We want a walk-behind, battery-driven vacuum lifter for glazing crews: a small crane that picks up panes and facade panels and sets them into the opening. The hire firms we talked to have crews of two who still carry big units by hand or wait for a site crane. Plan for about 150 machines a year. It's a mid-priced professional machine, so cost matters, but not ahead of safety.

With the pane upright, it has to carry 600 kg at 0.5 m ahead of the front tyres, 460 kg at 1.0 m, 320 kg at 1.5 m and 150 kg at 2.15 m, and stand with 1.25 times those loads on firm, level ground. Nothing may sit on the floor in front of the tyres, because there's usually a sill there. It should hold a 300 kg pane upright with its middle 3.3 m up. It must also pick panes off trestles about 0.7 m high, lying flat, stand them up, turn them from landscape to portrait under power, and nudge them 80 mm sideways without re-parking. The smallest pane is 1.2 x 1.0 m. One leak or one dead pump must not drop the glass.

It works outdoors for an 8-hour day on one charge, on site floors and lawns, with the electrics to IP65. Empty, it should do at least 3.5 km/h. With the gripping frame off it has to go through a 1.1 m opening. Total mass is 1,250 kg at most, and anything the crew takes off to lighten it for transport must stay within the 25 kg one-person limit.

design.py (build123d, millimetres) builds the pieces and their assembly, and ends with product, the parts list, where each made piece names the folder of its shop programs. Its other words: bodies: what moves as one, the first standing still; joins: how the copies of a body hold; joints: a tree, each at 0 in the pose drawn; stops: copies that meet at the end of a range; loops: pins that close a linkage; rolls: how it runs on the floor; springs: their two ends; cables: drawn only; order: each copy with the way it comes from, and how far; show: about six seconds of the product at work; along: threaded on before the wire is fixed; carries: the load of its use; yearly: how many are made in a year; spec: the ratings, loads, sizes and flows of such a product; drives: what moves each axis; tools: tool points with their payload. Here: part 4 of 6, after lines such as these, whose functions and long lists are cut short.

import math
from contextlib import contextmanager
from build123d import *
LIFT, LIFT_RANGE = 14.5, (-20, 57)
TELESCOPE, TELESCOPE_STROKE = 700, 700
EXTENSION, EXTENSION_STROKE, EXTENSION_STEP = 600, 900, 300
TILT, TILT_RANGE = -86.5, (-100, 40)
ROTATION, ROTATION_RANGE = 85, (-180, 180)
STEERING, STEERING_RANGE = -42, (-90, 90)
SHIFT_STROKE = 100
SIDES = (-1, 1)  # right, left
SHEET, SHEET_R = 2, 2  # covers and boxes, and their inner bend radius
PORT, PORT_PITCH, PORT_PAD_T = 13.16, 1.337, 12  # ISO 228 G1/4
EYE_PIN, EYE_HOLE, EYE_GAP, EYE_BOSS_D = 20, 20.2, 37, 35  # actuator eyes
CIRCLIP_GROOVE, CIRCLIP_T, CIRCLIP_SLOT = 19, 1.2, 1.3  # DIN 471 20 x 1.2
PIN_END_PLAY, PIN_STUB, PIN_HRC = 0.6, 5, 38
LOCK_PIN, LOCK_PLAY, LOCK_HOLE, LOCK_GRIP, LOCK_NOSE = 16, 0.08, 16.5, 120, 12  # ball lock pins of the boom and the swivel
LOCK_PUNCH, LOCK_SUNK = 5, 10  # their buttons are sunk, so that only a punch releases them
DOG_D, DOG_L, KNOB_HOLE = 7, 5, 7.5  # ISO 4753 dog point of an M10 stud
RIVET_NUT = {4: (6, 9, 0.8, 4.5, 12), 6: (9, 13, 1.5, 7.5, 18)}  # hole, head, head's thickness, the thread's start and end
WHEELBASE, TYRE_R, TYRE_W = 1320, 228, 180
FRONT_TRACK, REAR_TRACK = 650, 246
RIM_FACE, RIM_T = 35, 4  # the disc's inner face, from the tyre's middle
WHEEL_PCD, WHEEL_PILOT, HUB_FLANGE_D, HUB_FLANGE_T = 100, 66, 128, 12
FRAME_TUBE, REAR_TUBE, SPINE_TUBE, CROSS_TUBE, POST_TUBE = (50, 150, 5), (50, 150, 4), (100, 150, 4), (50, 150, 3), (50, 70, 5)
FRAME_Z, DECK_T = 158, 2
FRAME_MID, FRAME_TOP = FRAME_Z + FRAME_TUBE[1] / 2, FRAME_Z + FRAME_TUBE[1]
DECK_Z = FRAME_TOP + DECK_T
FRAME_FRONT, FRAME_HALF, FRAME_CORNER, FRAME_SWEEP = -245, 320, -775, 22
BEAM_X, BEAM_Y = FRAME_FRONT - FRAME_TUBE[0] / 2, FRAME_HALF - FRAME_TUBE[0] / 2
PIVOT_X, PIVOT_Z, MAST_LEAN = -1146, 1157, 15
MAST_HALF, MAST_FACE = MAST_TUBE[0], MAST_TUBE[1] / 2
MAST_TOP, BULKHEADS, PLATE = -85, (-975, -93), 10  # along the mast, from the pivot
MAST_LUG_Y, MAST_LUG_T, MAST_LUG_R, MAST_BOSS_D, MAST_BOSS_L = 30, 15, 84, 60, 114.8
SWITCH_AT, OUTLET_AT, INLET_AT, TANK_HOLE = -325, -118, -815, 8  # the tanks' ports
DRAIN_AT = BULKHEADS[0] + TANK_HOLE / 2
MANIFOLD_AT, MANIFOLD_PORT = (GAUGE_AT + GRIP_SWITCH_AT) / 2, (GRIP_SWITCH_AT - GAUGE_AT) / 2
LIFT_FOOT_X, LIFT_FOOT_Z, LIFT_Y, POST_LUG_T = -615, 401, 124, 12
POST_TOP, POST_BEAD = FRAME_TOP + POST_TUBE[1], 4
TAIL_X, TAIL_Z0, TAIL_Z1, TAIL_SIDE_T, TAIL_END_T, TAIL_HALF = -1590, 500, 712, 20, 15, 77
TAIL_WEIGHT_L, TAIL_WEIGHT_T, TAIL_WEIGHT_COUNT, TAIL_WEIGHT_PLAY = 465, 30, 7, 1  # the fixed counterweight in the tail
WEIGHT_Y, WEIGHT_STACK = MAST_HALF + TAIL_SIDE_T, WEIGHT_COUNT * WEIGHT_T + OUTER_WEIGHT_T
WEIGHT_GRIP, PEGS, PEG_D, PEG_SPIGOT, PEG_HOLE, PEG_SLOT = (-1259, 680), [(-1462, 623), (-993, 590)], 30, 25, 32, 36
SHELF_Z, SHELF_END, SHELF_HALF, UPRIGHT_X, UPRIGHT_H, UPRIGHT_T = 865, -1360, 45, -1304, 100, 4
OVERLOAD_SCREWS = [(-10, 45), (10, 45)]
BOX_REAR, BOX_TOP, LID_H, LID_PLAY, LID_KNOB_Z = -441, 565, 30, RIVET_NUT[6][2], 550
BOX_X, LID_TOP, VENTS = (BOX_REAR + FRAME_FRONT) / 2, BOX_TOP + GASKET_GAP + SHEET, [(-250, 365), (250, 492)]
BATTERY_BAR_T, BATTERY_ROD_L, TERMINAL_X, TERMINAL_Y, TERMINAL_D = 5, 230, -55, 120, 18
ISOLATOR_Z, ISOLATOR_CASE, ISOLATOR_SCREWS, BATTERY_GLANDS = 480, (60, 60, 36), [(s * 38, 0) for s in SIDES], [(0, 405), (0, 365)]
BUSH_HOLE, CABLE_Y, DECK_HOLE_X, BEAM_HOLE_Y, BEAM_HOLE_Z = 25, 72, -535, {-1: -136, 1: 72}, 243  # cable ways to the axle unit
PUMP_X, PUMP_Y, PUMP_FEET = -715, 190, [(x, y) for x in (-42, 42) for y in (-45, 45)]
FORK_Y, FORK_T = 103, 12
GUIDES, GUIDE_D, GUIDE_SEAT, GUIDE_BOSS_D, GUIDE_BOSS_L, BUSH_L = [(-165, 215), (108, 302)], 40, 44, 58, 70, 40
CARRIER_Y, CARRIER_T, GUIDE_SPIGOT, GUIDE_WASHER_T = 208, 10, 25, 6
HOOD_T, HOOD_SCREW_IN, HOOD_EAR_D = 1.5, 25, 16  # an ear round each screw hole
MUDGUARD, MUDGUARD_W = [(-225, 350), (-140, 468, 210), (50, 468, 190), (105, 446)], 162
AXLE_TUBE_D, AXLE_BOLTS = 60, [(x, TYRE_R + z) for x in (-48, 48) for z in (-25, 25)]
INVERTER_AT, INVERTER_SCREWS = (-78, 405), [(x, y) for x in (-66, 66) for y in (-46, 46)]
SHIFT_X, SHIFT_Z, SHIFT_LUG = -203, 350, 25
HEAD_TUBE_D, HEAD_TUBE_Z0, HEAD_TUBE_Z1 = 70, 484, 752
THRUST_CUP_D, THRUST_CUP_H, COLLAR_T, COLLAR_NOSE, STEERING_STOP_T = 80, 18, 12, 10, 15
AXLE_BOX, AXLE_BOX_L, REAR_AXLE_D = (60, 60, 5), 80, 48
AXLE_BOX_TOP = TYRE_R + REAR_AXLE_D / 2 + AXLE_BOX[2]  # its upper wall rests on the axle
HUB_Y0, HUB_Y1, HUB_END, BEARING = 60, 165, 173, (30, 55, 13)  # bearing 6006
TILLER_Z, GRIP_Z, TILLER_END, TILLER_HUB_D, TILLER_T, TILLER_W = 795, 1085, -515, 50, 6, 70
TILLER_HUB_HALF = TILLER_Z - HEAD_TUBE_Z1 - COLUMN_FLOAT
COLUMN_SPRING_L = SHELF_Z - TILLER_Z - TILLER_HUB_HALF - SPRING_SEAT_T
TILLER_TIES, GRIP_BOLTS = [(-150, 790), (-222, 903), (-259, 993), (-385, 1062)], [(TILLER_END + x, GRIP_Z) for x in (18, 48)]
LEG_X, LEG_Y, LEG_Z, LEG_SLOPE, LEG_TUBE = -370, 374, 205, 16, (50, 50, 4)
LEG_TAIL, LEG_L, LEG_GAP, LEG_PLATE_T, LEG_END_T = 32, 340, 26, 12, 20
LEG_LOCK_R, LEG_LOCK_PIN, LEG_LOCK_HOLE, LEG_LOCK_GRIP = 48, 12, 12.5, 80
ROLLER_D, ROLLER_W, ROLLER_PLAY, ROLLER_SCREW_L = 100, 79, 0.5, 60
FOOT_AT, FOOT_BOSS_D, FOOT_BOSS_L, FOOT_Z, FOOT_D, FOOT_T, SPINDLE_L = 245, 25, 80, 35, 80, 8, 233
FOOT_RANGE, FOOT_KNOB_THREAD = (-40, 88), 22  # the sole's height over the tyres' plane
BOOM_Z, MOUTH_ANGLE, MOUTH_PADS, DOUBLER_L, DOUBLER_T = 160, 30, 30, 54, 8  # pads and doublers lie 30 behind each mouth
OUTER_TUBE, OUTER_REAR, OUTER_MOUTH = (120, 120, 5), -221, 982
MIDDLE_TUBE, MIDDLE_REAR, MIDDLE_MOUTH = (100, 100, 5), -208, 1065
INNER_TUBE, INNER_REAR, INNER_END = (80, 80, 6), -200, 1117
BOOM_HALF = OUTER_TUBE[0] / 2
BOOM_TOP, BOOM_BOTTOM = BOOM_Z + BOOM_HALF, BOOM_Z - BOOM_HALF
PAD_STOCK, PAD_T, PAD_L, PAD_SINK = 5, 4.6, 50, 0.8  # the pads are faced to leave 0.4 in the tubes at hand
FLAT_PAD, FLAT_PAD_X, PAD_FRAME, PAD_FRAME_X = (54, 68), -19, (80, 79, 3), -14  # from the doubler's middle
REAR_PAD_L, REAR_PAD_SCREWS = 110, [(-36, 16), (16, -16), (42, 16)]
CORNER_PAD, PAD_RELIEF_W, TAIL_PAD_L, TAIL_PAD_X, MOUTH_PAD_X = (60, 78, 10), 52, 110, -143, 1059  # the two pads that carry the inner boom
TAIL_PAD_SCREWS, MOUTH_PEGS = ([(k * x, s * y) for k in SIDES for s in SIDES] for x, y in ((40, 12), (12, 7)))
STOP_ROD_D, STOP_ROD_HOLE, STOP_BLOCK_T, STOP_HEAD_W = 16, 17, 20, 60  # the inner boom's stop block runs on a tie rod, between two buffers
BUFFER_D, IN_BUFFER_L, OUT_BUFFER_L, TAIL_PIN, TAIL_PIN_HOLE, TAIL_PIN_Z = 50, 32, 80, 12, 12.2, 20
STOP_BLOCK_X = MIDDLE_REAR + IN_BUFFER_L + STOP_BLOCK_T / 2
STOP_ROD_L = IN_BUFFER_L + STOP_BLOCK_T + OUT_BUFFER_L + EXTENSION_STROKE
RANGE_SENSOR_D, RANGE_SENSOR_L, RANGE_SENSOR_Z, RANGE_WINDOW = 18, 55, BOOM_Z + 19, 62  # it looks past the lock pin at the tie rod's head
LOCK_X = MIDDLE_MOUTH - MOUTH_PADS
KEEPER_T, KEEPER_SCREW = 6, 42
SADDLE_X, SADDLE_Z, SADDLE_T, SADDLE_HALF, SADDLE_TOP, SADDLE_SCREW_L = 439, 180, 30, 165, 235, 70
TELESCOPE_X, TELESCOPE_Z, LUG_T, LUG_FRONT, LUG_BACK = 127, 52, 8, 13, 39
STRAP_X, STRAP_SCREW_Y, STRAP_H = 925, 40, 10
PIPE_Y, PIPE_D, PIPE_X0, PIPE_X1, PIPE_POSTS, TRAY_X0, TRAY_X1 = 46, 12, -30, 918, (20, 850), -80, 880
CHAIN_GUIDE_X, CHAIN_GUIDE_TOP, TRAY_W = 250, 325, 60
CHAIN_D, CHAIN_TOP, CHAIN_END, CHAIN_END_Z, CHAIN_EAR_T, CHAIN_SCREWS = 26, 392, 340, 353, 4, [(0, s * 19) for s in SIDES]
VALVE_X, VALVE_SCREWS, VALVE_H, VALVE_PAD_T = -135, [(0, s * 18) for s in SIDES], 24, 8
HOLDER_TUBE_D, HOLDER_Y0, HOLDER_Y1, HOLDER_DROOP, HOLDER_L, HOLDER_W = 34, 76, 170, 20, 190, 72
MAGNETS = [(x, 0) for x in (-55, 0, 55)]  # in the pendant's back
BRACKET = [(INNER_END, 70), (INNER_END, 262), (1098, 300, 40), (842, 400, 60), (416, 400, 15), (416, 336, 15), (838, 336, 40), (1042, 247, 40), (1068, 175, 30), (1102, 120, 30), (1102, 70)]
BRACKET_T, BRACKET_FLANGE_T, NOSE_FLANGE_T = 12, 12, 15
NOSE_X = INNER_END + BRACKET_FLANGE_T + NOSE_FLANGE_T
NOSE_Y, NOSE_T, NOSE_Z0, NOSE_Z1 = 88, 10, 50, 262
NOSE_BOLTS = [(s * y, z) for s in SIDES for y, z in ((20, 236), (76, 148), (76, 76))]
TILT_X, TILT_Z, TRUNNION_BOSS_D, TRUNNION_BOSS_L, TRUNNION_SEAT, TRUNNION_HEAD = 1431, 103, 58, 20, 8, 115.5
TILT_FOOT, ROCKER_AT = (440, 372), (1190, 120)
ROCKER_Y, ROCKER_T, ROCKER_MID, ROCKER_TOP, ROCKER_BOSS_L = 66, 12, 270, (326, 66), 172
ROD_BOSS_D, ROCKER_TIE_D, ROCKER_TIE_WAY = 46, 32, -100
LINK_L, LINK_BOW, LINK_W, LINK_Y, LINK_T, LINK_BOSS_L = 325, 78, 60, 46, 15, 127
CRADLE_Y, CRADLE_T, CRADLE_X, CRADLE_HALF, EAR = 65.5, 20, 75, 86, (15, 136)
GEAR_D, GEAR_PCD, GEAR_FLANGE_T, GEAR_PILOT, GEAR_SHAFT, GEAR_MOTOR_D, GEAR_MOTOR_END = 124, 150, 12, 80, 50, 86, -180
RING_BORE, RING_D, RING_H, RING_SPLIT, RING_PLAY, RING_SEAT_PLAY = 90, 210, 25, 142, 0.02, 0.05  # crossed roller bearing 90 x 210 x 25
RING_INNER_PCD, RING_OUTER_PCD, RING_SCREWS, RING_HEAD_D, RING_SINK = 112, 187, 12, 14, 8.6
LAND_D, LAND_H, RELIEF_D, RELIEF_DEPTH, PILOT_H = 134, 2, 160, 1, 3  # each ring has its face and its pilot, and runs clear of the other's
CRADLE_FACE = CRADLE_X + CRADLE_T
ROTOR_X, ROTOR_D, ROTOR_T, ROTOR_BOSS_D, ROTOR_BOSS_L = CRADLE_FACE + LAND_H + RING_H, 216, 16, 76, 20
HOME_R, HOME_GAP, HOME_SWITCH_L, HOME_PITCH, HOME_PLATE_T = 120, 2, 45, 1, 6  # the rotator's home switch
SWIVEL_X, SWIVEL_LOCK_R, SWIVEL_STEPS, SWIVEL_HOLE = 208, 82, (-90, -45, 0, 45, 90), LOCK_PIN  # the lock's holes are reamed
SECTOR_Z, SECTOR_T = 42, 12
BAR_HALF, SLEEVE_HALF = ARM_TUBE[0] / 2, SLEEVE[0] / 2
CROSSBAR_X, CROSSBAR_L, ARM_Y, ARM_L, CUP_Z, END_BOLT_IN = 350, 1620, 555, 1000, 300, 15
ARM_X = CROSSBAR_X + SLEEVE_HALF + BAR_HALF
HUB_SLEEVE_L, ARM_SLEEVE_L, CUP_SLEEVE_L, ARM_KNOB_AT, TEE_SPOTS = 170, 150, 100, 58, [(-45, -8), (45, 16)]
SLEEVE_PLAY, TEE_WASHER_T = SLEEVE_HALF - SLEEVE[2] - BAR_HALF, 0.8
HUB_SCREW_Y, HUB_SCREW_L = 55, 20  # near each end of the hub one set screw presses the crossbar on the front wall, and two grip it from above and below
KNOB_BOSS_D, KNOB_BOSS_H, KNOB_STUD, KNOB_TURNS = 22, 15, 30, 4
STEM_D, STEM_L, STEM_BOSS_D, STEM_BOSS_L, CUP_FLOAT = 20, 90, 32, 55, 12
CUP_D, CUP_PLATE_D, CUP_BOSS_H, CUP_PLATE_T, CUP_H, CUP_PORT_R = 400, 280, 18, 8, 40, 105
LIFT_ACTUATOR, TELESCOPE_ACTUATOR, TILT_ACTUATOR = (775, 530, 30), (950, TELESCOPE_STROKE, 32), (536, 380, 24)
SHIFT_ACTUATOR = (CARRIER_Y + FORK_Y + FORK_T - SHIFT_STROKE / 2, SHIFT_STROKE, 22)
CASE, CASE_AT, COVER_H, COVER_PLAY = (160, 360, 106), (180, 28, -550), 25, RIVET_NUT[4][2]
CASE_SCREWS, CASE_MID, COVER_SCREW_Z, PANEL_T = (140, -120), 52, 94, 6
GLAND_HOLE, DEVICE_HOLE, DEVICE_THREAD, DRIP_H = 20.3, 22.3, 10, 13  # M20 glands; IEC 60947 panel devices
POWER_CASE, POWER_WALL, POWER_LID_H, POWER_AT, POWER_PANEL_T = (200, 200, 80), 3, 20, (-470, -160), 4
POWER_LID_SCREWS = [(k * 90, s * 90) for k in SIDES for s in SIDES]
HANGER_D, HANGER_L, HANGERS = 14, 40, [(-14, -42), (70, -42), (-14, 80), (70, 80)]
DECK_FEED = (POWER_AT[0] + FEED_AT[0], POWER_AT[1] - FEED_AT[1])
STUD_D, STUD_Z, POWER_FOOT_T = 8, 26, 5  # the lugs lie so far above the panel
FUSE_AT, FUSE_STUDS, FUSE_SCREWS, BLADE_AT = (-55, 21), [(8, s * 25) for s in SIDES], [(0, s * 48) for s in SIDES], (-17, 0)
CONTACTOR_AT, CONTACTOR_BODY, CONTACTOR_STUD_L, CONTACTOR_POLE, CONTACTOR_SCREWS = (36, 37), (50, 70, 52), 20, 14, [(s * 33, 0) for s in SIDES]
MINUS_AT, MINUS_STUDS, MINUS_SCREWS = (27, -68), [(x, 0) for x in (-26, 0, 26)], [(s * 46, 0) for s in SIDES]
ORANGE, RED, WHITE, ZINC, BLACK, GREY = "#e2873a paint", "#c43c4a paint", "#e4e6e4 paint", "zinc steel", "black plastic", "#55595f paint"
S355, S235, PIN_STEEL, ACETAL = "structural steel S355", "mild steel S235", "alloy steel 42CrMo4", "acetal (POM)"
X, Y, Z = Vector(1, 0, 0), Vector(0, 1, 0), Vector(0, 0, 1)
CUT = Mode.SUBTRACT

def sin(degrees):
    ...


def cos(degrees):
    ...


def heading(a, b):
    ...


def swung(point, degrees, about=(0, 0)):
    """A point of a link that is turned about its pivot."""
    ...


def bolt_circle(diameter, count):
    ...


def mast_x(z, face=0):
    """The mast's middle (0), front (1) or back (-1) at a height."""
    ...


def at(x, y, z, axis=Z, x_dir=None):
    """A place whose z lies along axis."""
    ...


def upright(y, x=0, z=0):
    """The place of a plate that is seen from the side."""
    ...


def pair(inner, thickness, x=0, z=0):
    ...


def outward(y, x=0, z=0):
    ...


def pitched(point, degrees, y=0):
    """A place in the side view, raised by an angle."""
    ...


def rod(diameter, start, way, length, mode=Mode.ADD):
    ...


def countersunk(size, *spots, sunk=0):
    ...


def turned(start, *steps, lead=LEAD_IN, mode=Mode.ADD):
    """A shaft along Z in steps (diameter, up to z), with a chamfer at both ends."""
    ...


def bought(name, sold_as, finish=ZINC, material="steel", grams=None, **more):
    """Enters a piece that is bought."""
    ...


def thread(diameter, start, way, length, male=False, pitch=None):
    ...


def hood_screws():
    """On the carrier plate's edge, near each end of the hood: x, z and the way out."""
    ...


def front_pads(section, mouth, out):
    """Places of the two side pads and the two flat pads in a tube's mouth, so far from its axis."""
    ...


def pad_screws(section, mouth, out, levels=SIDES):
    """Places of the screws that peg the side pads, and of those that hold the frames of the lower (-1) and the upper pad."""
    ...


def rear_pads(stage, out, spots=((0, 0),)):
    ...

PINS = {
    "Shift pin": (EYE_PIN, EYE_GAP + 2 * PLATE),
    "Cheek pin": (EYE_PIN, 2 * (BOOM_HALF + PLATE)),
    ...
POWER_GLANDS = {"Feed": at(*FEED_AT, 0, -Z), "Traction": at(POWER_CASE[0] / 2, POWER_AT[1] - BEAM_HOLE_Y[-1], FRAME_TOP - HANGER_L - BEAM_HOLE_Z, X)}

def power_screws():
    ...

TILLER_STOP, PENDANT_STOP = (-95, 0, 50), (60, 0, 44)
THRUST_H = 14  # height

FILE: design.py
def make_star_knob(diameter, size, stud):
    """DIN 6336; a negative stud is a threaded bush."""
    height = round(0.67 * diameter)
    with BuildPart() as knob:
        with BuildSketch(Plane.XY.offset(height / 2)) as star:
            Circle(diameter / 2)
            with PolarLocations(0.56 * diameter, 7):
                Circle(0.15 * diameter, mode=CUT)
            fillet(star.vertices(), 0.05 * diameter)
        extrude(amount=height / 2)
        rod(1.8 * size, (0, 0, 0), Z, height / 2)
        rod(size, (0, 0, 0), -Z if stud > 0 else Z, abs(stud), Mode.ADD if stud > 0 else CUT)
    return knob.part


@bought("Index knob", f"star knob 63, M10x{KNOB_STUD} stud 8.8 with dog point, DIN 6336", BLACK, "PA6-GF30", 95, threads=[thread(10, (0, 0, 0), -Z, KNOB_STUD - DOG_L, True)])
def make_index_knob():
    with BuildPart() as knob:
        add(make_star_knob(63, 10, KNOB_STUD - DOG_L))
        rod(DOG_D, (0, 0, 0), -Z, KNOB_STUD)
    return knob.part


def make_lock_pin(diameter, grip, sunk=0):
    with BuildPart() as pin:
        turned(-grip - LOCK_NOSE, (diameter - LOCK_PLAY, 0), (diameter + 8, 3), (diameter, 12), (diameter + 14, 22), lead=2)
        if sunk:
            rod(LOCK_PUNCH, (0, 0, 22), -Z, sunk, CUT)  # the way to its button
        else:
            rod(diameter - 4, (0, 0, 22), Z, 3)
    return pin.part


@bought("Guide washer", "countersunk shaft end washer 45 x 6, for M12", grams=62)
def make_guide_washer():
    with BuildPart() as washer:  # lies flat, 11 from the tyre
        turned(0, (45, GUIDE_WASHER_T))
        countersunk(12, (0, 0, GUIDE_WASHER_T))
    return washer.part


@bought("Foot spindle", f"ROD M16x{SPINDLE_L}")
@bought("Battery rod", f"ROD M8x{BATTERY_ROD_L}")
def make_threaded_rod(size, length):
    with BuildPart() as stud:
        turned(-length, (size, 0))
    return stud.part


bought("Lid knob", "star knob 32, M6x20 stud, DIN 6336", BLACK, "PA6-GF30", 15, threads=[thread(6, (0, 0, 0), -Z, 20, True)])
bought("Foot knob", "star knob 63, M16 threaded bush, DIN 6336", BLACK, "PA6-GF30", 95, threads=[thread(16, (0, 0, 0), Z, FOOT_KNOB_THREAD)])
bought("Leg lock pin", f"ball lock pin {LEG_LOCK_PIN} x {LEG_LOCK_GRIP}, round handle, stainless, 62 kN double shear", "stainless steel", "stainless steel 303", 120)
bought("Lock pin", f"ball lock pin {LOCK_PIN} x {LOCK_GRIP}, round handle with button sunk {LOCK_SUNK} mm for a {LOCK_PUNCH} mm punch, hardened stainless, 250 kN double shear", "stainless steel", "stainless steel 420", 270)
bought("Axle washer", "ISO7089 M20")
bought("Washer M4", "ISO7089 M4")
bought("Weld nut M5", "hexagon weld nut DIN 929 M5", "bright steel", S235, threads=[thread(5, (0, 0, 0), Z, 4)])
for size, (*_, start, end) in RIVET_NUT.items():
    bought(f"Rivet nut M{size}", f"closed-end blind rivet nut M{size}, flat head, sheet 0.5-3, steel", threads=[thread(size, (0, 0, -start), -Z, end - start)])
for size in (4, 5, 8, 10, 20):
    bought(f"Lock nut M{size}", f"ISO10511 M{size}")
bought("Circlip", f"shaft circlip DIN 471 20 x {CIRCLIP_T}, groove {CIRCLIP_GROOVE} x {CIRCLIP_SLOT}", "blackened spring steel", "spring steel", 1.3, flexible=True)
for name, shoulder, length, size in (("Saddle screw", EYE_PIN, SADDLE_SCREW_L, 16), ("Roller screw", STEM_D, ROLLER_SCREW_L, 16), ("Cup stem", STEM_D, STEM_L, 16)):
    bought(name, f"shoulder screw ISO 7379 {shoulder} x {length}, M{size}", material=PIN_STEEL, threads=[thread(size, (0, 0, -length), -Z, size + 6, True)])


# ================================================================ where the links stand
GROUND = Location()
MAST = pitched((PIVOT_X, PIVOT_Z), MAST_LEAN)
BOOM = pitched((PIVOT_X, PIVOT_Z), LIFT)
MIDDLE = BOOM * Pos(TELESCOPE, 0, 0)
INNER = MIDDLE * Pos(EXTENSION, 0, 0)
HEAD = INNER * pitched((TILT_X, TILT_Z), TILT)
YOKE = HEAD * Rot(ROTATION, 0, 0)
STEER = Pos(-WHEELBASE, 0, 0) * Rot(0, 0, STEERING)
CABINET = MAST * at(*CASE_AT, -Y)
POWER = at(*POWER_AT, FRAME_TOP - HANGER_L, -Z)
HOLDER = BOOM * pitched((0, 0), HOLDER_DROOP - LIFT, -HOLDER_Y1 + HOLDER_W / 2 + 8) * Pos(-HOLDER_TUBE_D / 2, 0, -16)
LEGS = [at(LEG_X, s * LEG_Y, LEG_Z, Vector(0, s * sin(LEG_SLOPE), cos(LEG_SLOPE)), Vector(0, s * cos(LEG_SLOPE), -sin(LEG_SLOPE))) for s in SIDES]
ON_AXIS, FLIP = Pos(0, 0, BOOM_Z), Rot(180, 0, 0)
HAND, LEVEL = {-1: "right", 1: "left"}, {-1: "lower", 1: "upper"}

lift_foot, lift_top = (LIFT_FOOT_X, LIFT_FOOT_Z), swung((SADDLE_X, SADDLE_Z), LIFT, (PIVOT_X, PIVOT_Z))
LIFT_CASES = [pitched(lift_foot, heading(lift_foot, lift_top), s * LIFT_Y) * FLIP for s in SIDES]
TELESCOPE_CASE = BOOM * Pos(TELESCOPE_X, 0, TELESCOPE_Z) * FLIP
SHIFT_CASE = Pos(SHIFT_X, SHIFT_LUG - CARRIER_Y, SHIFT_Z) * Rot(0, 0, 90)
SHIFT_ROD_Y = FORK_Y + FORK_T + SHIFT_LUG

# The four-bar of the tilt: the rocker's angle follows from the head's.
ear = swung(EAR, TILT, (TILT_X, TILT_Z))
span = math.dist(ROCKER_AT, ear)
rocker_angle = heading(ROCKER_AT, ear) + math.degrees(math.acos((ROCKER_MID**2 + span**2 - LINK_L**2) / (2 * ROCKER_MID * span)))
rocker_mid, rocker_top = swung((ROCKER_MID, 0), rocker_angle, ROCKER_AT), swung(ROCKER_TOP, rocker_angle, ROCKER_AT)
ROCKER_FRAME = INNER * pitched(ROCKER_AT, rocker_angle)
LINK_FRAME = INNER * pitched(rocker_mid, heading(rocker_mid, ear))
TILT_CASE = INNER * pitched(TILT_FOOT, heading(TILT_FOOT, rocker_top))


def point(frame, *xyz):
    return list((frame * Pos(*xyz)).position)


def direction(frame, way):
    return [round(v, 9) for v in (frame * Pos(way)).position - frame.position]


# ================================================================ the build, step by step
class Build:
    """Keeps each copy's place, its body, its joins and its step in the order of assembly."""

    def __init__(self):
        self.places, self.bodies, self.joins, self.steps = {}, {}, [], []
        self.body, self.frame = "chassis", GROUND

    def on(self, body, frame=GROUND):
        self.body, self.frame = body, frame

    def enter(self, name, place, body=None):
        self.places.setdefault(name, []).append(self.frame * place)
        copy = f"{name}-{len(self.places[name])}"
        self.bodies.setdefault(body or self.body, []).append(copy)
        return copy

    def put(self, copies, way, travel=150):
        self.steps.append({"put": copies, "from": direction(self.frame, way), "travel": travel} if self.steps else {"put": copies})

    def detour(self, *moves):
        """The last step takes several straight moves, from its place outward."""
        self.steps[-1] = {"put": self.steps[-1]["put"], "path": [direction(self.frame, move) for move in moves]}

    def join(self, kind, copies, others):
        """Shares the longer list out over the shorter one."""
        count = max(len(copies), len(others))
        self.joins += [[copies[k * len(copies) // count], others[k * len(others) // count], kind] for k in range(count)]

    def fit(self, name, places, way=None, travel=150, **joins):
        """Copies come from way, else along their own z; OUT and IN: from their own side, or from the middle."""
        places, copies, steps = places if isinstance(places, list) else [places], [], {}
        for place in places:
            copies.append(self.enter(name, place))
            comes = direction(place, Z) if way is None else Y * way * math.copysign(1, place.position.Y) if isinstance(way, int) else way
            steps.setdefault(tuple(comes), []).append(copies[-1])
        for comes, together in steps.items():
            self.put(together, Vector(comes), travel)
        for kind, targets in joins.items():
            for others in targets if isinstance(targets, tuple) else (targets,):
                self.join(kind, copies, others)
        return copies

    def unit(self, way, *parts, travel=150):
        """The parts (name, place, body) of one bought unit go in together."""
        copies = [self.enter(*part) for part in parts]
        self.put(copies, way, travel)
        return copies

    @contextmanager
    def aside(self, name, way, travel=300):
        """A group that is built on the bench and then comes from way."""
        outer, frame, self.steps = self.steps, self.frame, []
        yield
        outer.append({"group": name, "steps": self.steps})
        self.steps = outer
        outer.append({"put": ["@" + name], "from": direction(frame, way), "travel": travel})


build = Build()
on, fit, unit, aside = build.on, build.fit, build.unit, build.aside
OUT, IN = 1, -1
SCREW_NAMES = {"ISO4017": "Bolt", "ISO4762": "Cap screw", "ISO7380": "Button screw", "ISO10642": "Sunk screw", "ISO4026": "Set screw"}


def screws(standard, size, length, places, **joins):
    """Screws without a lock nut go in with thread locker, which also seals those of the boxes. "glue" names it only on the pivots"""
    name = f"{SCREW_NAMES[standard]} M{size}x{length}"
    bought(name, f"{standard} M{size}x{length}")
    return fit(name, places, travel=length + 5, **joins)


def pinned(name, middle):
    """A pin along the z of a place at its middle, and its circlips."""
    _, grip = PINS[name]
    pin = fit(name, middle, travel=grip + 10)
    fit("Circlip", [middle * turn * Pos(0, 0, grip / 2 + PIN_END_PLAY + 0.05) for turn in (GROUND, FLIP)], travel=10, snap=pin)


def hang_actuator(use, place, length, case_body, rod_body, way):
    on(case_body, place)
    unit(way, (f"{use} motor", GROUND), (f"{use} tube", GROUND), (f"{use} rod", Pos(length, 0, 0), rod_body), travel=300)


def bolt_wheel(side, middle):
    unit(side * Y, ("Rim", middle), ("Tyre", middle), travel=200)
    screws("ISO4017", 12, 16, [middle * Pos(x, y, RIM_FACE + RIM_T) for x, y in bolt_circle(WHEEL_PCD, 4)])


def through_panel(name, nut, places, wall=SHEET, behind=DEVICE_THREAD):
    fit(name, places, travel=55)
    fit(nut, [place * FLIP * Pos(0, 0, wall) for place in places], travel=behind + 1)


# ---------------------------------------------------------------- chassis, MAG welded in a jig
on("chassis", MAST)
port_face, masts = MAST_FACE + PORT_PAD_T, []
DRAINS, SWITCHES, OUTLETS = ([at(-port_face, s * MAST_HALF / 2, height, -X, Z) for s in SIDES] for height in (DRAIN_AT, SWITCH_AT, OUTLET_AT))
INLETS = [at(port_face, s * MAST_HALF / 2, INLET_AT, X) for s in SIDES]
MANIFOLDS = [at(-MAST_FACE - VALVE_PAD_T, s * MAST_HALF / 2, MANIFOLD_AT, -X, s * Z) for s in SIDES]
for s, *ports in zip(SIDES, DRAINS, SWITCHES, OUTLETS, INLETS):  # each tube is welded airtight by itself, so that the circuits share no seam
    masts += fit("Mast tube", at(0, s * MAST_HALF / 2, 0, -X, Z), Y)
    fit("Bulkhead", [at(0, s * MAST_HALF / 2, z, k * Z) for k, z in zip(SIDES, BULKHEADS)], weld=masts[-1:])
    fit("Port pad", ports, weld=masts[-1:])
build.join("weld", masts[:1], masts[1:])
fit("Manifold pad", [place * Pos(0, 0, -VALVE_PAD_T) for place in MANIFOLDS], weld=masts)
on("chassis")
fit("Mast cap", Pos(mast_x(FRAME_Z + PLATE), 0, FRAME_Z + PLATE / 2), -Z, weld=masts)
on("chassis", MAST)
mast_cap = fit("Mast cap", Pos(0, 0, MAST_TOP + PLATE / 2), weld=masts)
mast_lugs = fit("Mast lug", pair(MAST_LUG_Y, MAST_LUG_T), Z, weld=mast_cap)
mast_boss = fit("Mast boss", upright(0), weld=mast_lugs)
for y in CASE_SCREWS:
    fit("Box rail", at(MAST_FACE, 0, CASE_AT[2] + y, X), weld=masts)
on("chassis")
halves = [Pos(0, 0, FRAME_MID) * turn for turn in (FLIP, GROUND)]
spine = fit("Spine", halves[1], X, weld=masts)
front_beam = fit("Front beam", Pos(BEAM_X, 0, FRAME_MID) * Rot(0, 0, 90), X, weld=spine)
rear_beams = fit("Rear beam", [half * Pos(FRAME_CORNER, BEAM_Y, 0) * Rot(0, 0, 90 - FRAME_SWEEP) for half in halves], OUT, weld=masts)
side_beams = fit("Side beam", [half * Pos(0, BEAM_Y, 0) for half in halves], OUT, weld=(front_beam, rear_beams))
cross_beams = fit("Cross beam", [Pos(LIFT_FOOT_X, 0, FRAME_MID) * Rot(0, 0, s * 90) for s in SIDES], Z, 200, weld=(spine, side_beams))
post = fit("Lift post", Pos(LIFT_FOOT_X, 0, (FRAME_TOP + POST_TOP) / 2) * Rot(0, 0, 90), weld=(spine, cross_beams))  # both flares, over their whole length
fit("Post lug", pair(LIFT_Y - EYE_GAP / 2 - POST_LUG_T, POST_LUG_T, *lift_foot), Z, weld=post)
fit("Post end", pair(LIFT_Y + EYE_GAP / 2, POST_LUG_T, *lift_foot), OUT, weld=(post, cross_beams))
deck = fit("Deck", Pos(0, 0, DECK_Z - DECK_T / 2), weld=(front_beam, side_beams, rear_beams, spine, cross_beams))
PUMPS = [Pos(PUMP_X, s * PUMP_Y, DECK_Z) for s in SIDES]
fit("Weld nut M5", [pump * at(x, y, -DECK_T, -Z) for pump in PUMPS for x, y in PUMP_FEET], travel=200, weld=deck)
fit("Box hanger", [POWER * Pos(spot) for spot in HANGERS], weld=deck)
forks = fit("Fork plate", pair(FORK_Y, FORK_T), X, weld=front_beam)
guide_ends = [at(x, s * (CARRIER_Y - SHIFT_STROKE / 2), z, s * Y) for s in SIDES for x, z in GUIDES]
guide_bosses = fit("Guide boss", guide_ends, weld=forks)
fit("Fork lug", [at(SHIFT_X + s * (EYE_GAP + PLATE) / 2, SHIFT_ROD_Y, SHIFT_Z, X) for s in SIDES], Y, weld=forks[1:])
peg_places, pegs, tail_sides = {s: [at(x, s * WEIGHT_Y, z, s * Y) for x, z in PEGS] for s in SIDES}, {}, []
for s, place in zip(SIDES, pair(MAST_HALF, TAIL_SIDE_T)):
    with aside(f"{HAND[s]} tail side", s * Y):
        tail_sides += fit("Tail side", place)
        pegs[s] = fit("Weight peg", peg_places[s], weld=tail_sides[-1:])
tail_bottom = layer = fit("Tail bottom", Pos(0, 0, TAIL_Z0 - PLATE / 2), -Z, weld=(tail_sides, masts))
for k in range(TAIL_WEIGHT_COUNT):
    layer = fit("Tail weight", Pos(0, 0, TAIL_Z0 + k * TAIL_WEIGHT_T), -X, 500, weld=layer)
tail_top = fit("Tail top", Pos(0, 0, TAIL_Z1 + PLATE / 2), -X, weld=(tail_sides, masts))
fit("Tail end", at(TAIL_X - TAIL_END_T / 2, 0, 0, X), -X, weld=(tail_sides, tail_top, tail_bottom))
head_tube = fit("Head tube", Pos(-WHEELBASE, 0, HEAD_TUBE_Z0), -Z, 300, weld=(tail_top, tail_bottom))
fit("Thrust cup", Pos(-WHEELBASE, 0, TAIL_Z0 - PLATE), -Z, weld=tail_bottom)
fit("Steering stop", [at(-WHEELBASE - COLLAR_NOSE - STEERING_STOP_T / 2, s * 64, TAIL_Z0 - PLATE - 15, X) for s in SIDES], -Z, weld=tail_bottom)
shelf = fit("Switch shelf", Pos(0, 0, SHELF_Z + PLATE / 2), -X, weld=masts)
rib = fit("Shelf rib", upright(0), -X, weld=shelf)
fit("Switch upright", at(UPRIGHT_X + UPRIGHT_T / 2, 0, SHELF_Z + PLATE, X), -X, weld=(shelf, rib))
for s, leg, beam in zip(SIDES, LEGS, side_beams):
    on("chassis", leg)
    turn = FLIP if s > 0 else GROUND
    lower = fit("Lower leg plate", Pos(0, 0, -LEG_GAP - LEG_PLATE_T / 2) * turn, X, weld=[beam])
    beside = (LEG_TUBE[0] + PLATE) / 2
    stops = fit("Leg stop", [at(50, -s * beside, 0, Y), at(-beside, s * 56, 0, X)], Z, weld=lower)
    fit("Upper leg plate", Pos(0, 0, LEG_GAP + LEG_PLATE_T / 2) * turn, X, weld=([beam], stops))
on("chassis")
battery_seat = fit("Battery seat", Pos(0, 0, DECK_Z), weld=deck)
box_wall = fit("Battery box wall", Pos(0, 0, DECK_Z), weld=deck)
box_back = fit("Battery box back", at(BOX_REAR + SHEET / 2, 0, 0, X), Z, 300, weld=(deck, box_wall))
LID_NUTS = [at(x, 0, LID_KNOB_Z, s * X) for s, x in zip(SIDES, (BOX_REAR, FRAME_FRONT))]
fit("Rivet nut M6", LID_NUTS, travel=30, crimp=box_back + box_wall)
fit("Main bush", [MAST * place for place in outward(MAST_BOSS_L / 2)], press=mast_boss)
fit("Guide bush", [place * Pos(0, 0, -BUSH_L) for place in guide_ends], press=guide_bosses)
fit("Column bush", [at(-WHEELBASE, 0, HEAD_TUBE_Z0 + BUSH_L, -Z), at(-WHEELBASE, 0, HEAD_TUBE_Z1 - BUSH_L)], travel=50, press=head_tube)
fit("Deck grommet", Pos(DECK_HOLE_X, CABLE_Y, DECK_Z), snap=deck)
fit("Feed grommet", Pos(*DECK_FEED, DECK_Z), snap=deck)
fit("Beam grommet", [at(BEAM_X + k * FRAME_TUBE[0] / 2, BEAM_HOLE_Y[s], BEAM_HOLE_Z, k * X) for s in SIDES for k in SIDES], travel=40, snap=front_beam)
ISOLATOR, BOX_GLANDS = at(BOX_REAR, 0, ISOLATOR_Z, -X, -Y), [at(BOX_REAR, *spot, -X) for spot in BATTERY_GLANDS]
through_panel("Cable gland", "Gland nut", BOX_GLANDS)
build.detour(40 * X, 250 * Z)
fit("Vent plug", [at(BOX_REAR, *spot, -X, -Y) for spot in VENTS], travel=20, snap=box_back)
fit("Isolator", ISOLATOR, travel=100)
screws("ISO7380", 5, 16, [ISOLATOR * Pos(x, y, 5) for x, y in ISOLATOR_SCREWS])
fit("Lock nut M5", [ISOLATOR * at(x, y, -SHEET, -Z) for x, y in ISOLATOR_SCREWS], travel=20)

# ---------------------------------------------------------------- power box; it hangs inside the frame, and opens from below
on("chassis", POWER)
power_top, power_depth = POWER_WALL + POWER_PANEL_T, POWER_CASE[2] + POWER_LID_H
with aside("power unit", Z, 150):
    fit("Power box", GROUND)
    through_panel("Feed gland", "Large gland nut", [POWER_GLANDS["Feed"]], POWER_WALL)
    through_panel("Traction gland", "Traction gland nut", [POWER_GLANDS["Traction"]], POWER_WALL)
    fit("Power panel", Pos(0, 0, POWER_WALL))
    for name, spot in (("Fuse block", FUSE_AT), ("Contactor", CONTACTOR_AT), ("Minus bar", MINUS_AT)):
        fit(name, Pos(*spot, power_top))
    screws("ISO7380", 4, 8, [Pos(*spot, power_top + POWER_FOOT_T) for spot in power_screws()])
screws("ISO7380", 6, 16, [Pos(*spot, power_top) for spot in HANGERS])
fit("Power lid", at(0, 0, power_depth, -Z), Z, 30)
screws("ISO4762", 4, 30, [Pos(*spot, power_depth) for spot in POWER_LID_SCREWS])

# ---------------------------------------------------------------- front axle unit
hang_actuator("Shift", SHIFT_CASE, SHIFT_ACTUATOR[0] + SHIFT_STROKE / 2, "shift case", "shift rod", Z)
on("chassis")
pinned("Shift pin", at(SHIFT_X, SHIFT_ROD_Y, SHIFT_Z, X))
on("axle unit")
unit(X, ("Transaxle", upright(0)), *[("Half shaft", at(0, 0, TYRE_R, s * Y), f"{HAND[s]} front wheel") for s in SIDES], travel=400)
fit("Guide bar", [upright(0, *guide) for guide in GUIDES], travel=450)
for s, place in zip(SIDES, pair(CARRIER_Y, CARRIER_T)):
    with aside(f"{HAND[s]} carrier", s * Y):
        carrier = fit("Carrier plate", place)
        fit("Mudguard", upright(s * (CARRIER_Y + CARRIER_T + MUDGUARD_W / 2)), OUT, weld=carrier)
        if s < 0:
            fit("Carrier lug", [at(SHIFT_X + k * (EYE_GAP + PLATE) / 2, SHIFT_LUG - CARRIER_Y, SHIFT_Z, X) for k in SIDES], Y, weld=carrier)
    build.detour(60 * s * Y, 400 * Z)
    face = s * (CARRIER_Y + CARRIER_T)
    fit("Guide washer", [at(x, face, z, s * Y) for x, z in GUIDES], travel=20)
    screws("ISO10642", 12, 25, [at(x, face + s * GUIDE_WASHER_T, z, s * Y) for x, z in GUIDES])
    screws("ISO4017", 10, 25, [at(x, face, z, s * Y) for x, z in AXLE_BOLTS])
pinned("Shift pin", at(SHIFT_X, SHIFT_LUG - CARRIER_Y, SHIFT_Z, X))
INVERTER = at(INVERTER_AT[0], -CARRIER_Y, INVERTER_AT[1], Y)
fit("Inverter", INVERTER, Z)
screws("ISO7380", 6, 16, [INVERTER * Pos(x, y, 8) for x, y in INVERTER_SCREWS])
fit("Hood", upright(0), X, 500)
screws("ISO7380", 6, 12, [at(x, s * (CARRIER_Y + CARRIER_T / 2), z, Vector(cos(way), 0, sin(way))) * Pos(0, 0, HOOD_T) for x, z, way in hood_screws() for s in SIDES])
for s, place in zip(SIDES, outward(FRONT_TRACK / 2, 0, TYRE_R)):
    on(f"{HAND[s]} front wheel")
    bolt_wheel(s, place)

# ---------------------------------------------------------------- steering
on("steering", STEER)
thrust = at(0, 0, HEAD_TUBE_Z0, -Z)
with aside("tiller", -X, 100):
    tiller_hub = fit("Tiller hub", Pos(0, 0, TILLER_Z))
    tiller_plates = fit("Tiller plate", pair(TILLER_HUB_D / 2, TILLER_T), OUT, weld=tiller_hub)
    for tie in TILLER_TIES:
        fit("Tiller tie", upright(0, *tie), -X, weld=tiller_plates)
    fit("Spring seat", Pos(0, 0, TILLER_Z + TILLER_HUB_HALF))
    spring = fit("Column spring", Pos(0, 0, SHELF_Z - COLUMN_SPRING_L))[0]
SPRINGS = [{"copy": spring, "from": ["steering", point(STEER, 0, 0, SHELF_Z - COLUMN_SPRING_L)], "to": ["chassis", point(STEER, 0, 0, SHELF_Z)]}]
with aside("column", -Z, 420):
    axle_box = fit("Axle box", Pos(0, 0, AXLE_BOX_TOP - AXLE_BOX[1] / 2) * Rot(0, 0, 90))
    fit("Rear axle", upright(0, 0, TYRE_R), travel=260, weld=axle_box)
    column = fit("Steering column", GROUND, weld=axle_box)
    fit("Column collar", Pos(0, 0, HEAD_TUBE_Z0 - THRUST_H - COLLAR_T / 2), travel=420, weld=column)
    unit(Z, ("Thrust shaft washer", thrust), ("Thrust balls", thrust, "thrust cage"), ("Thrust housing washer", thrust, "chassis"), travel=420)
tiller_face = TILLER_HUB_D / 2 + TILLER_T
screws("ISO4017", 10, 80, upright(-tiller_face, 0, TILLER_Z))
fit("Lock nut M10", at(0, tiller_face, TILLER_Z, Y))
grips = Pos(TILLER_END, 0, GRIP_Z)
unit(-X, ("Tiller head", grips), ("Belly button", grips), ("Tiller stop", grips * Pos(TILLER_STOP)))
screws("ISO7380", 8, 75, [upright(-tiller_face, *bolt) for bolt in GRIP_BOLTS])
fit("Lock nut M8", [at(x, tiller_face, z, Y) for x, z in GRIP_BOLTS])
for s in SIDES:
    wheel, spindle = f"{HAND[s]} rear wheel", STEER * at(0, 0, TYRE_R, s * Y)
    on(wheel, spindle)
    with aside(f"{HAND[s]} hub", Z, 160):
        hub = fit("Rear hub", GROUND)
        on("steering", spindle)
        for way, seat in ((-Z, HUB_Y0), (Z, HUB_Y1 - BEARING[2])):
            rings = unit(way, ("Hub bearing outer", Pos(0, 0, seat), wheel), ("Hub bearing inner", Pos(0, 0, seat)))
            build.join("press", rings[:1], hub)
            if seat == HUB_Y0:
                fit("Bearing spacer", Pos(0, 0, HUB_Y0 + BEARING[2]))
    fit("Axle washer", Pos(0, 0, HUB_Y1))
    fit("Lock nut M20", Pos(0, 0, HUB_Y1 + 3))
    on(wheel, spindle)
    fit("Hub cap", GROUND, press=hub)
    on(wheel, STEER)
    bolt_wheel(s, at(0, s * REAR_TRACK / 2, TYRE_R, s * Y))
on("chassis")
OVERLOAD = at(UPRIGHT_X, 0, SHELF_Z + PLATE, -X, -Y)
fit("Overload switch", OVERLOAD, Z)
screws("ISO4762", 4, 40, [OVERLOAD * Pos(x, y, 30) for x, y in OVERLOAD_SCREWS])
fit("Lock nut M4", [OVERLOAD * at(x, y, -UPRIGHT_T, -Z) for x, y in OVERLOAD_SCREWS], travel=20)

# ---------------------------------------------------------------- support legs
ROLLERS = [leg * pitched((LEG_L, 0), LEG_SLOPE) * at(0, 0, 0, X) for leg in LEGS]
FEET = [Pos(LEG_X, s * (LEG_Y + FOOT_AT * cos(LEG_SLOPE)), FOOT_Z) for s in SIDES]
for s, leg, roller, foot in zip(SIDES, LEGS, ROLLERS, FEET):
    on(f"{HAND[s]} leg", leg)
    with aside(f"{HAND[s]} support", X):
        leg_tube = fit("Leg", GROUND)
        fit("Leg sleeve", GROUND, weld=leg_tube)
        fit("Foot boss", pitched((FOOT_AT, 0), LEG_SLOPE), weld=leg_tube)
        on(f"{HAND[s]} leg", roller)
        leg_end = fit("Leg end", GROUND, weld=leg_tube)
    on("chassis", leg)
    pinned("Leg pin", GROUND)
    on(f"{HAND[s]} leg lock", leg)
    fit("Leg lock pin", Pos(LEG_LOCK_R, 0, LEG_GAP + LEG_PLATE_T))
    on(f"{HAND[s]} foot", foot)
    with aside(f"{HAND[s]} spindle", -Z):
        foot_spindle = fit("Foot spindle", Pos(0, 0, FOOT_T + SPINDLE_L), weld=fit("Foot plate", GROUND))
    fit("Foot knob", Pos(0, 0, FOOT_T + SPINDLE_L - FOOT_KNOB_THREAD), glue=foot_spindle)  # thread locker
    on(f"{HAND[s]} roller", roller)
    fit("Leg roller", Pos(0, 0, LEG_END_T + ROLLER_PLAY))
    on(f"{HAND[s]} leg", roller)
    fit("Roller screw", Pos(0, 0, LEG_END_T + ROLLER_SCREW_L), glue=leg_end)  # thread locker


# ---------------------------------------------------------------- outer boom
def weld_doublers(stage, section, mouth, boom, levels=SIDES):
    sides, flats = front_pads(section, mouth, (section[0] + DOUBLER_T) / 2)
    fit(f"{stage} side doubler", [ON_AXIS * place for place in sides], OUT, weld=boom)
    for s in levels:
        fit(f"{stage} flat doubler", ON_AXIS * flats[SIDES.index(s)], s * Z, weld=boom)


on("outer boom", BOOM)
with aside("outer weldment", Z):
    outer_boom = fit("Outer boom", ON_AXIS)
    weld_doublers("Outer", OUTER_TUBE, OUTER_MOUTH, outer_boom)
    fit("Valve pad", Pos(VALVE_X, 0, BOOM_TOP), weld=outer_boom)
    fit("Outer cap", at(OUTER_REAR, 0, BOOM_Z, -X), weld=outer_boom)
    cheeks = fit("Cheek", pair(BOOM_HALF, PLATE), OUT, weld=outer_boom)
    fit("Cheek boss", outward(0, TELESCOPE_X, TELESCOPE_Z), -Z, weld=cheeks)
    saddle = fit("Lift saddle", at(SADDLE_X, 0, 0, X), Z, weld=outer_boom)
    posts = fit("Pipe post", [at(x, 0, (BOOM_TOP + SADDLE_TOP) / 2, X) for x in PIPE_POSTS], Z, weld=outer_boom)
    chain_guide = fit("Chain guide", at(CHAIN_GUIDE_X, 0, 0, X), Z, weld=outer_boom)
    fit("Chain tray", at(TRAY_X0, 0, SADDLE_TOP, X), Z, weld=(saddle, posts, chain_guide))
    pipes = fit("Vacuum pipe", [at(PIPE_X0, s * PIPE_Y, SADDLE_TOP + PIPE_D / 2, X) for s in SIDES], Z, weld=(posts[:1], posts[1:]))
main_pin = fit("Main pin", upright(0))
keepers = pair(BOOM_HALF + PLATE, KEEPER_T)
fit("Pin keeper", keepers[1], Y)
with aside("pendant rest", -Y):
    holder_arm = fit("Holder arm", upright(-HOLDER_Y0), weld=fit("Pin keeper", keepers[0]))
    on("outer boom", HOLDER)
    holder = fit("Pendant holder", at(-HOLDER_L, 0, 0, X), -X, weld=holder_arm)
with aside("hand control", Z, 40):
    pendant_back = Pos(-HOLDER_L / 2, 0, SHEET)
    pendant = unit(Z, ("Pendant", pendant_back), ("Pendant stop", pendant_back * Pos(PENDANT_STOP)))[:1]
    fit("Pendant magnet", [Pos(x - HOLDER_L / 2, y, SHEET) for x, y in MAGNETS], -Z, glue=pendant, magnet=holder)
on("outer boom", BOOM)
screws("ISO4762", 12, 20, outward(HOLDER_Y0), glue=main_pin)
screws("ISO7380", 8, 16, outward(HOLDER_Y0, 0, KEEPER_SCREW))
fit("Arm plug", upright(-HOLDER_Y1), press=holder_arm)


# ---------------------------------------------------------------- middle and inner boom
def screw_rear_pads(stage, section):
    half = section[0] / 2
    fit(f"{stage} rear pad", [ON_AXIS * place for place in rear_pads(stage, half)])
    screws("ISO10642", 4, 8, [ON_AXIS * place for place in rear_pads(stage, half + PAD_T - PAD_SINK, REAR_PAD_SCREWS)])


def screw_front_pads(stage, section, mouth, levels=SIDES):
    inside = section[0] / 2 - section[2]
    fit("Side pad", [ON_AXIS * place for place in front_pads(section, mouth, inside - PAD_T / 2)[0]], X, 110)
    for s in levels:
        wall = ON_AXIS * front_pads(section, mouth, inside)[1][SIDES.index(s)] * at(0, 0, 0, -s * Z)
        with aside(f"{stage.lower()} {LEVEL[s]} pad", X, 110):
            frame, pad, turn = ("Wide pad frame", "Wide pad", FLIP) if s < 0 else ("Pad frame", "Flat pad", GROUND)
            fit(frame, wall)
            fit(pad, wall * Pos(FLAT_PAD_X, 0, 0) * turn, -s * Z, 20)
    screws("ISO7380", 6, 16, [ON_AXIS * place for place in pad_screws(section, mouth, section[0] / 2 + DOUBLER_T, levels)])


on("middle boom", MIDDLE)
telescope_eye, middle_inside = (TELESCOPE_X + TELESCOPE_ACTUATOR[0], TELESCOPE_Z), MIDDLE_TUBE[1] / 2 - MIDDLE_TUBE[2]

with aside("middle section", X, 600):
    middle_boom = fit("Middle boom", ON_AXIS)
    weld_doublers("Middle", MIDDLE_TUBE, MIDDLE_MOUTH, middle_boom, [1])
    doubler = fit("Lug doubler", ON_AXIS * front_pads(MIDDLE_TUBE, MIDDLE_MOUTH, (MIDDLE_TUBE[1] + DOUBLER_T) / 2)[1][0], -Z, weld=middle_boom)
    fit("Middle cap", at(MIDDLE_REAR, 0, BOOM_Z, -X, -Y), weld=middle_boom)
    fit("Middle lug", pair(EYE_GAP / 2, LUG_T, *telescope_eye), -Z, weld=doubler)  # a fillet of 5 on both faces
    screw_rear_pads("Middle", MIDDLE_TUBE)
    on("inner boom", INNER)
    with aside("inner section", X, 1350):
        inner_boom = fit("Inner boom", ON_AXIS)
        flange = fit("Bracket flange", at(INNER_END + BRACKET_FLANGE_T / 2, 0, 0, X), weld=inner_boom)
        for name, place, boss in zip(("Bracket plate", "Hose bracket plate"), pair(INNER_TUBE[0] / 2, BRACKET_T), outward(0, *TILT_FOOT)):
            fit("Bracket boss", boss, Z, weld=fit(name, place, OUT, weld=(inner_boom, flange)))
        fit("Chain anchor", Pos(BRACKET[5][0], 0, CHAIN_END_Z - CHAIN_D / 2 - 2), -X, weld=["Bracket plate-1", "Hose bracket plate-1"])
        with aside("stop gear", -X, 500):
            stop_block = fit("Boom stop", at(STOP_BLOCK_X, 0, BOOM_Z, X))
            for name, s in zip(("In buffer", "Out buffer"), SIDES):
                fit(name, at(STOP_BLOCK_X + s * STOP_BLOCK_T / 2, 0, BOOM_Z, s * X), glue=stop_block)
            on("middle boom", MIDDLE)
            with aside("tie rod", X, 800):
                tie_rod = fit("Stop rod", at(MIDDLE_REAR, 0, BOOM_Z, X))
                fit("Stop head", at(MIDDLE_REAR + STOP_ROD_L, 0, BOOM_Z, X), weld=tie_rod)  # on its far face
        on("inner boom", INNER)
        fit("Tail pin", [upright(0, STOP_BLOCK_X, BOOM_Z + s * TAIL_PIN_Z) for s in SIDES])
        screw_rear_pads("Inner", INNER_TUBE)
        tail_pad = Pos(TAIL_PAD_X, 0, BOOM_Z + INNER_TUBE[1] / 2 + PAD_T)
        fit("Tail pad", tail_pad)
        screws("ISO10642", 4, 8, [tail_pad * Pos(x, y, -PAD_SINK) for x, y in TAIL_PAD_SCREWS])
    on("middle boom", MIDDLE)
    screws("ISO10642", 10, 25, at(MIDDLE_REAR - PLATE, 0, BOOM_Z, -X))  # class 10.9
    mouth_pad = at(MOUTH_PAD_X, 0, BOOM_Z - middle_inside, -Z)
    fit("Mouth pad", mouth_pad, X, 110)
    screws("ISO7380", 6, 16, [mouth_pad * Pos(x, y, MIDDLE_TUBE[2] + DOUBLER_T) for x, y in MOUTH_PEGS])
    screw_front_pads("Middle", MIDDLE_TUBE, MIDDLE_MOUTH, [1])
on("outer boom", BOOM)
screw_front_pads("Outer", OUTER_TUBE, OUTER_MOUTH)
on("boom lock", MIDDLE)
fit("Lock pin", upright(-MIDDLE_TUBE[0] / 2 - DOUBLER_T, LOCK_X, BOOM_Z))
hang_actuator("Telescope", TELESCOPE_CASE, TELESCOPE_ACTUATOR[0] + TELESCOPE, "telescope case", "telescope rod", Vector(sin(30), 0, cos(30)))
on("outer boom", BOOM)
pinned("Cheek pin", upright(0, TELESCOPE_X, TELESCOPE_Z))
fit("Actuator strap", at(STRAP_X, 0, BOOM_BOTTOM, X), -Z)
screws("ISO4762", 5, 16, [at(STRAP_X, s * STRAP_SCREW_Y, BOOM_BOTTOM - STRAP_H, -Z) for s in SIDES])
on("middle boom", MIDDLE)
pinned("Telescope pin", upright(0, *telescope_eye))
LOAD_PINS = [at(LIFT_FOOT_X, s * LIFT_Y, LIFT_FOOT_Z, s * Y, -Z) for s in SIDES]
for s, place, foot in zip(SIDES, LIFT_CASES, LOAD_PINS):
    hang_actuator("Lift", place, math.dist(lift_foot, lift_top), f"{HAND[s]} lift case", f"{HAND[s]} lift rod", Z)
    build.detour(50 * Z, -400 * s * Y)
    on("chassis")
    load_pin = fit("Load pin", foot)
    build.detour(-76 * s * Y, 240 * Z, 900 * X)  # down between the two actuators, then outward
    fit("Circlip", foot * Pos(0, 0, EYE_GAP / 2 + POST_LUG_T + PIN_END_PLAY + 0.05), travel=10, snap=load_pin)
on("outer boom", BOOM)
fit("Saddle screw", outward(SADDLE_HALF, SADDLE_X, SADDLE_Z), glue=saddle)  # thread locker

# ---------------------------------------------------------------- nose, head and linkage
on("inner boom", INNER)
with aside("nose", X):
    flange = fit("Nose flange", at(NOSE_X - NOSE_FLANGE_T / 2, 0, 0, X))
    nose_plates = [fit(name, place, X, weld=flange)[0] for name, place in zip(("Nose plate", "Hose nose plate"), pair(NOSE_Y, NOSE_T))]
    bosses = fit("Trunnion boss", outward(NOSE_Y, TILT_X, TILT_Z), weld=nose_plates)
    fit("Trunnion bush", [place * FLIP for place in outward(NOSE_Y, TILT_X, TILT_Z)], travel=30, press=bosses)
screws("ISO4017", 12, 25, [at(INNER_END, y, z, -X) for y, z in NOSE_BOLTS])
RANGE_SENSOR = at(INNER_END, 0, RANGE_SENSOR_Z, X)
fit("Extension sensor", RANGE_SENSOR, travel=40)
fit("Sensor nut", at(NOSE_X, 0, RANGE_SENSOR_Z, X), travel=40)
on("head", HEAD)
ALONG_HEAD, ring_back = at(0, 0, 0, X), CRADLE_FACE + LAND_H
ring, HOME_SWITCH = at(0, 0, ring_back + RING_H, -Z), at(ROTOR_X - HOME_GAP, 0, -HOME_R, -X)
with aside("rotator", X):
    cradle = fit("Cradle front", at(CRADLE_FACE, 0, 0, -X))
    cradle_sides = [fit(name, place, -X, weld=cradle)[0] for name, place in zip(("Cradle side", "Left cradle side"), pair(CRADLE_Y, CRADLE_T))]
    fit("Home tab", at(CRADLE_FACE - HOME_PLATE_T / 2, 0, -HOME_R, X, -Z), -Z, weld=cradle)
    with aside("swivel fork", X):
        on("rotor", YOKE)
        rotor = fit("Rotator hub", at(ROTOR_X, 0, 0, X))
        fit("Sector plate", [Pos(0, 0, s * (SECTOR_Z + SECTOR_T / 2)) for s in SIDES], X, weld=rotor)
        fit("Home flag", at(ROTOR_X, 0, 0, X, -Z), -Z, weld=rotor)
        on("rotor", YOKE * ALONG_HEAD)
        unit(-Z, ("Slewing outer ring", ring), ("Slewing inner ring", Rot(0, 0, -ROTATION) * ring, "head"))
        screws("ISO4762", 8, 30, [at(x, y, ring_back + RING_SINK, -Z) for x, y in bolt_circle(RING_OUTER_PCD, RING_SCREWS)])  # class 12.9
    on("head", HEAD * ALONG_HEAD)
    screws("ISO4762", 8, 30, [at(x, y, CRADLE_X + RING_SINK, -Z) for x, y in bolt_circle(RING_INNER_PCD, RING_SCREWS)])  # class 12.9
    unit(-Z, ("Rotator case", GROUND), ("Rotator brake", GROUND), ("Rotator shaft", Rot(0, 0, ROTATION), "rotor"), travel=220)
    screws("ISO4762", 8, 25, [at(x, y, CRADLE_X - GEAR_FLANGE_T, -Z) for x, y in bolt_circle(GEAR_PCD, 4)])
    on("head", HEAD)
    fit("Home switch", HOME_SWITCH, travel=40)
    fit("Switch nut", at(CRADLE_FACE - HOME_PLATE_T, 0, -HOME_R, -X), travel=20)
on("head", HEAD)
fit("Trunnion", outward(0))
screws("ISO10642", 12, 50, outward(TRUNNION_HEAD), glue=cradle_sides)
on("rocker", ROCKER_FRAME)
with aside("rocker weldment", X):
    rocker_hub = fit("Rocker hub", upright(0))
    rocker_plates = fit("Rocker plate", pair(ROCKER_Y, ROCKER_T), OUT, weld=rocker_hub)
    bosses = fit("Rocker boss", outward(0, *ROCKER_TOP), X, weld=rocker_plates)
    fit("Rocker tie", upright(0, *swung(((ROD_BOSS_D + ROCKER_TIE_D) / 2, 0), ROCKER_TIE_WAY, ROCKER_TOP)), -Z, weld=(rocker_plates, bosses))
    fit("Link bush", outward(ROCKER_BOSS_L / 2), press=rocker_hub)
on("inner boom", ROCKER_FRAME)
pinned("Rocker pin", upright(0))
on("link", LINK_FRAME)
with aside("link weldment", Vector(cos(60), 0, sin(60))):
    link_plates = fit("Link plate", pair(LINK_Y, LINK_T)[1])
    bosses = fit("Link boss", [upright(0), upright(0, LINK_L)], weld=link_plates)
    fit("Link plate", pair(LINK_Y, LINK_T)[0], weld=bosses)
    fit("Link bush", outward(LINK_BOSS_L / 2) + outward(LINK_BOSS_L / 2, LINK_L), press=bosses)
on("rocker", ROCKER_FRAME)
pinned("Link pin", upright(0, ROCKER_MID))
on("head", HEAD)
pinned("Ear pin", upright(0, *EAR))
hang_actuator("Tilt", TILT_CASE, math.dist(TILT_FOOT, rocker_top), "tilt case", "tilt rod", Z)
on("inner boom", INNER)
pinned("Bracket pin", upright(0, *TILT_FOOT))
on("rocker", ROCKER_FRAME)
pinned("Rod pin", upright(0, *ROCKER_TOP))


# ---------------------------------------------------------------- yoke
def end_bolts(bar, length, plug, copy):
    """Bolts through a bar's ends keep its sleeves on, and plugs close it."""
    ends = [bar * Pos(s * (length / 2 - END_BOLT_IN), 0, 0) for s in SIDES]
    bolts = screws("ISO4017", 8, 60, [end * Pos(0, 0, BAR_HALF) * Rot(0, 0, 30) for end in ends])
    fit("Lock nut M8", [end * FLIP * Pos(0, 0, BAR_HALF) * Rot(0, 0, 30) for end in ends], travel=20)
    fit(plug, [bar * at(s * length / 2, 0, 0, s * X) for s in SIDES], travel=20, press=copy)
    return bolts


on("yoke", YOKE)
CROSSBAR, KNOB = Pos(CROSSBAR_X, 0, 0) * Rot(0, 0, -90), Pos(0, 0, BAR_HALF - DOG_L + KNOB_STUD)
with aside("yoke hub", X):
    hub_sleeve = fit("Hub sleeve", Pos(-SLEEVE_PLAY, 0, 0) * CROSSBAR)
    fit("Knob boss", [at(CROSSBAR_X - SLEEVE_PLAY - SLEEVE_HALF, s * HUB_SCREW_Y, 0, -X) for s in SIDES], weld=hub_sleeve)
    tongues = [fit("Tongue plate", Pos(0, 0, s * (SLEEVE_HALF + PLATE / 2)), s * Z, weld=hub_sleeve)[0] for s in SIDES]
    swivel_boss = fit("Swivel boss", Pos(SWIVEL_X, 0, 0), weld=tongues)
    fit("Link bush", [at(SWIVEL_X, 0, s * (SLEEVE_HALF + PLATE), s * Z) for s in SIDES], press=swivel_boss)
on("rotor", YOKE)
pinned("Swivel pin", Pos(SWIVEL_X, 0, 0))
on("swivel lock", YOKE)
fit("Lock pin", Pos(SWIVEL_X + SWIVEL_LOCK_R, 0, SECTOR_Z + SECTOR_T))
on("yoke", YOKE)
crossbar = fit("Crossbar", CROSSBAR, Y, 950)
screws("ISO4017", 10, 100, CROSSBAR * Pos(0, 0, SLEEVE_HALF + PLATE))
fit("Lock nut M10", CROSSBAR * FLIP * Pos(0, 0, SLEEVE_HALF + PLATE), travel=30)
for s in SIDES:
    behind, *upright_screws = [at(CROSSBAR_X, s * HUB_SCREW_Y, 0, way) * Pos(0, 0, BAR_HALF + HUB_SCREW_L) for way in (-X, -Z, Z)]
    screws("ISO4026", 10, HUB_SCREW_L, behind)
    build.detour(-25 * X, 900 * s * Y)
    screws("ISO4026", 10, HUB_SCREW_L, upright_screws)
TEES = [at(CROSSBAR_X - SLEEVE_PLAY + SLEEVE_HALF, y, z, X, -Y) for y, z in TEE_SPOTS]
fit("Hose tee", TEES)
fit("Washer M4", [tee * Pos(0, 0, 16) for tee in TEES], travel=10)  # keeps the screw's tip off the crossbar
screws("ISO7380", 4, 20, [tee * Pos(0, 0, 16 + TEE_WASHER_T) for tee in TEES])
KNOBS, ARM_BOLTS, STEMS, CUP_PORTS = {}, {}, {}, {}


def index_knob(body, sleeve_axis):
    """Its stud clamps the bar, and its dog point stands in one of the bar's holes and carries the load."""
    on(f"{body} knob", YOKE)
    KNOBS[body] = fit("Index knob", sleeve_axis * KNOB)[0], YOKE * sleeve_axis * Pos(0, 0, SLEEVE_HALF + KNOB_BOSS_H / 2)


for s in SIDES:
    on(f"{HAND[s]} arm", YOKE)
    slider, arm = Pos(CROSSBAR_X, s * ARM_Y, 0) * Rot(0, 0, -s * 90), at(ARM_X, s * ARM_Y, 0, -X, Z)
    with aside(f"{HAND[s]} arm weldment", s * Y, 400):
        arm_sleeve = fit("Arm sleeve", slider)
        fit("Knob boss", slider * Pos(ARM_KNOB_AT, 0, SLEEVE_HALF), weld=arm_sleeve)
        cup_arm = fit("Cup arm", arm * Rot(90, 0, 0), X, weld=arm_sleeve)
    index_knob(f"{HAND[s]} arm", slider * Pos(ARM_KNOB_AT, 0, 0))
    for k in SIDES:
        holder, cup = (f"{HAND[s]} {LEVEL[k]} {body}" for body in ("holder", "cup"))
        on(holder, YOKE)
        slider = arm * Pos(k * CUP_Z, 0, 0)
        STEMS[s, k] = stem = at(ARM_X - SLEEVE_HALF, s * (ARM_Y + SLEEVE_HALF + STEM_BOSS_D / 2), k * CUP_Z, X, -k * Z)
        with aside(f"{holder} weldment", k * Z):
            cup_sleeve = fit("Cup sleeve", slider)
            fit("Knob boss", slider * Pos(0, 0, SLEEVE_HALF), weld=cup_sleeve)
            fit("Stem boss", stem, s * Y, weld=cup_sleeve)
        spring = fit("Cup spring", stem * Pos(0, 0, STEM_BOSS_L))[0]
        SPRINGS.append({"copy": spring, "from": [holder, point(YOKE * stem, 0, 0, STEM_BOSS_L)], "to": [cup, point(YOKE * stem, 0, 0, STEM_L)]})
        on(cup, YOKE)
        cup_stem = fit("Cup stem", stem * FLIP)
        cup_plate, _ = unit(X, *[(name, stem * Pos(0, 0, STEM_L)) for name in ("Cup plate", "Cup seal")])
        build.join("glue", cup_stem, [cup_plate])  # thread locker
        CUP_PORTS[s, k] = stem * Pos(CUP_PORT_R, 0, STEM_L + CUP_BOSS_H) * FLIP
        fit("Hose elbow", CUP_PORTS[s, k], travel=15)
        index_knob(holder, slider)
    on(f"{HAND[s]} arm", YOKE)
    ARM_BOLTS[s] = end_bolts(arm * Rot(90, 0, 0), ARM_L, "Cup arm plug", cup_arm)
on("yoke", YOKE)
CROSSBAR_BOLTS = end_bolts(CROSSBAR * Rot(0, 0, 180), CROSSBAR_L, "Crossbar plug", crossbar)
